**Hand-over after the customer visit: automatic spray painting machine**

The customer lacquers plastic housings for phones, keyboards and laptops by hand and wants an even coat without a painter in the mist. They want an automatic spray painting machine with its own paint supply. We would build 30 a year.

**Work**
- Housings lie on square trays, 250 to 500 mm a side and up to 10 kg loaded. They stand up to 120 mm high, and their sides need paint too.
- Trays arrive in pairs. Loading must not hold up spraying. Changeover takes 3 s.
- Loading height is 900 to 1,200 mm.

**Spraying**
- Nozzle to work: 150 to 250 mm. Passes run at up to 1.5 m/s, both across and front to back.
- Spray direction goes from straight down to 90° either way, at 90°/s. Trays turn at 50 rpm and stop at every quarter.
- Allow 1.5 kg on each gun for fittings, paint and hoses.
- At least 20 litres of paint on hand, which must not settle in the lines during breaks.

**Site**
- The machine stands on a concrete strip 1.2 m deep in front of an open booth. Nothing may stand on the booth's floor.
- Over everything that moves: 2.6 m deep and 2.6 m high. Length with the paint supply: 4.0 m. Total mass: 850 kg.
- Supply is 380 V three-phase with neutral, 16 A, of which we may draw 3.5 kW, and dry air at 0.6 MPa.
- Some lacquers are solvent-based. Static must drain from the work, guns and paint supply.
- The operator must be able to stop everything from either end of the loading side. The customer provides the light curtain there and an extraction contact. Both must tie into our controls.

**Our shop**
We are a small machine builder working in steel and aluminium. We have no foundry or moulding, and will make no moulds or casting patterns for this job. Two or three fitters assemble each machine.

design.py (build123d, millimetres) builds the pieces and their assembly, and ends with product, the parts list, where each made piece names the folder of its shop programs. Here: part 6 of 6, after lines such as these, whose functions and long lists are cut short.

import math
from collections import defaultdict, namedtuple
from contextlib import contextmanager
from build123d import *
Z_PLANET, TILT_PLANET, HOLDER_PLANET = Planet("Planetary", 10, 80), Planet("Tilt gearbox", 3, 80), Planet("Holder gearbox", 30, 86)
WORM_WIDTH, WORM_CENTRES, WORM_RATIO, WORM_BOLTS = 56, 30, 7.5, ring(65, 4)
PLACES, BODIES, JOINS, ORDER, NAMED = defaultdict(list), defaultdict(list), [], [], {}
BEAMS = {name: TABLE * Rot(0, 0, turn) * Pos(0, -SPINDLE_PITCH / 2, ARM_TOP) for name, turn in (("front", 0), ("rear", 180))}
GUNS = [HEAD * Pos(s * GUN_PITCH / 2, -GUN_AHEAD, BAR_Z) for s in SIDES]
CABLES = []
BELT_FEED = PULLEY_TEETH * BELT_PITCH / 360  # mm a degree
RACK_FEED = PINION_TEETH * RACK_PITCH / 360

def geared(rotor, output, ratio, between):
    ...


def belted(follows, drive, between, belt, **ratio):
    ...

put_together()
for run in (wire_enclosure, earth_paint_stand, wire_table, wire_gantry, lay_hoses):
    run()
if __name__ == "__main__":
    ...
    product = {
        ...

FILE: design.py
        "couples": [
            *[belted(f"{axis} pulley", axis, [NAMED[m]["driver"], NAMED[m]["clamp"]], NAMED[m]["belt"], ratio=1 / BELT_FEED) for axis, m in (("y", "right"), ("x", "x"))],
            *[belted(f"{m} idler", f"{axis} pulley", [NAMED[m]["idler"], NAMED[m]["driver"]], NAMED[m]["belt"])
              for axis, m in (("y", "left"), ("y", "right"), ("x", "x"))],
            geared("y rotor", "y pulley", 5, NAMED["y gearbox"]),
            geared("x rotor", "x pulley", 5, NAMED["x gearbox"]),
            {"follows": "pinion", "drive": "z", "ratio": 1 / RACK_FEED, "between": ["Pinion-1", "Rack-1"]},
            geared("z rotor", "pinion", Z_PLANET.ratio, NAMED["z gearbox"]),
            geared("worm", "tilt", WORM_RATIO, NAMED["worm gearbox"]),
            geared("tilt rotor", "worm", TILT_PLANET.ratio, NAMED["tilt gearbox"]),
            geared("cam", "table", 2, NAMED["indexer"]),
            belted("gearmotor", "cam", NAMED["sprockets"], "Roller chain-1"),
            *[couple for name in BEAMS for couple in (
                belted(f"{name} pulley", f"{name} holder 1", [NAMED[f"{name} pulley"], NAMED[f"{name} pulleys"][0]], NAMED[f"{name} belts"][0]),
                belted(f"{name} holder 2", f"{name} pulley", [NAMED[f"{name} pulleys"][1], NAMED[f"{name} pulley"]], NAMED[f"{name} belts"][1]),
                geared(f"{name} rotor", f"{name} pulley", HOLDER_PLANET.ratio, NAMED[f"{name} gearbox"]))],
        ],
        # The Z, tilt and holder drives are limited by current to what their gearing bears. Tilt: 22.5:1 gives 20 N m at 88% of the motor's rated torque.
        # Holders: through 60:1, two loaded crosses (1.06 kg m2) are 10 to 15 times the rotor's inertia, and 3,000 rpm gives 300 degrees a second.
        "drives": [
            {"joint": "y", "by": NAMED["y motor"], "rated": 470, "peak": 1400, "speed": 1500},
            {"joint": "x", "by": NAMED["x motor"], "rated": 470, "peak": 1400, "speed": 1500},
            {"joint": "z", "by": NAMED["z motor"], "rated": 800, "peak": 1600, "speed": 300, "brake": True},
            {"joint": "tilt", "by": NAMED["tilt motor"], "rated": 15, "peak": 20, "speed": 90, "brake": True},
            {"joint": "table", "by": NAMED["table motor"], "rated": 150, "peak": 280, "speed": 60, "brake": True},
            *[{"joint": f"{name} holder 1", "by": NAMED[f"{name} motor"], "rated": 10, "peak": 25, "speed": 300} for name in BEAMS],
        ],
        "tools": [{"on": f"Gun air cap-{k}", "at": list((gun * Pos(0, 0, -88)).position), "payload_kg": 1.5} for k, gun in enumerate(GUNS, 1)],
        # Supply: 380 V three-phase with neutral and earth, 16 A breaker, by the middle conduit from an isolator on the wall.
        #   The rear conduit brings the booth's extraction interlock. Enclosure, frame, both beams and the paint stand's parts have earth wires;
        #   every motor is earthed by its cable, the work by a brush under each spindle, and the guns by their conductive air hoses.
        # 220 V drive rail: breaker, two contactors in series (18 A), six servo drives, two to a phase; 380 V to the inverter (2.5 A).
        #   From the breaker on, the links to the contactors, the drives, the inverter and the power supply are 10 mm cable with 2.5 mm2 cores.
        # 24 V rail: power supply, 5 A, for the PLC, touch panel, safety relay, 17 switches, the blower, the dump valve and the output board (two valves, two brakes, 1 A).
        #   The blower holds the sealed enclosure above the base's pressure with clean air; the contactors close only after it has run for two minutes.
        # Y and X servos (750 W, 4.5 A, 13.5 A peak), Z and tilt servos (400 W, 2.8 A), holder servos (200 W, 1.6 A): a drive each,
        #   by a 9 mm hybrid cable with power, earth, encoder and brake cores. Table gearmotor and its brake: inverter, 11 mm cable.
        # Z and tilt brakes and both trigger valves: output board, from PLC outputs. Home, limit, station and overtravel switches: PLC inputs, 3 and 4 mm cables.
        # Stop buttons on the pendant and the mullion: two channels each, in series, to the safety relay. It drops the dump valve at once, so that the guns shut
        #   and the pump stops, and has the drives brake; 0.5 s later it drops both contactors and the board's 24 V, and the brakes set.
        # The frame is open; the stop buttons' two channels run through the curtain terminals, four ways left open until the customer's light curtain is wired in.
        #   The other two ways take the reset button, which is sent loose and fixed out of reach from behind the curtain. Each index is started from the pendant, outside the table's sweep.
        # Paint: pail, pump, fluid regulator, bridge regulator, left gun, right gun, return valve, pail.
        # Air: dump valve, then pump, agitator and two manifolds; two regulators, two trigger valves, guns.
        "cables": CABLES,
        "order": ORDER,
        "show": [
            {"move": {"table": 180}, "seconds": 3},
            {"move": {"x": 330, "y": 480, "z": -200}, "seconds": 1},
            {"move": {"x": 820}, "seconds": 0.7},
            {"move": {"y": 620}, "seconds": 0.4},
            {"move": {"x": 330}, "seconds": 0.7},
            {"move": {"x": 575, "y": 975, "z": -280, "tilt": -40}, "seconds": 1},
            {"move": {"front holder 1": 180, "rear holder 1": 90}, "seconds": 1.2},
            {"move": {"x": 0, "y": 0, "z": 0, "tilt": 0}, "seconds": 1.4},
        ],
        "carries": [{"on": [f"Holder cross-{k}"], "newtons": 100} for k in range(1, 5)],
        "spec": {"grams": 685000, "volts": 380, "watts": 3500},
    }
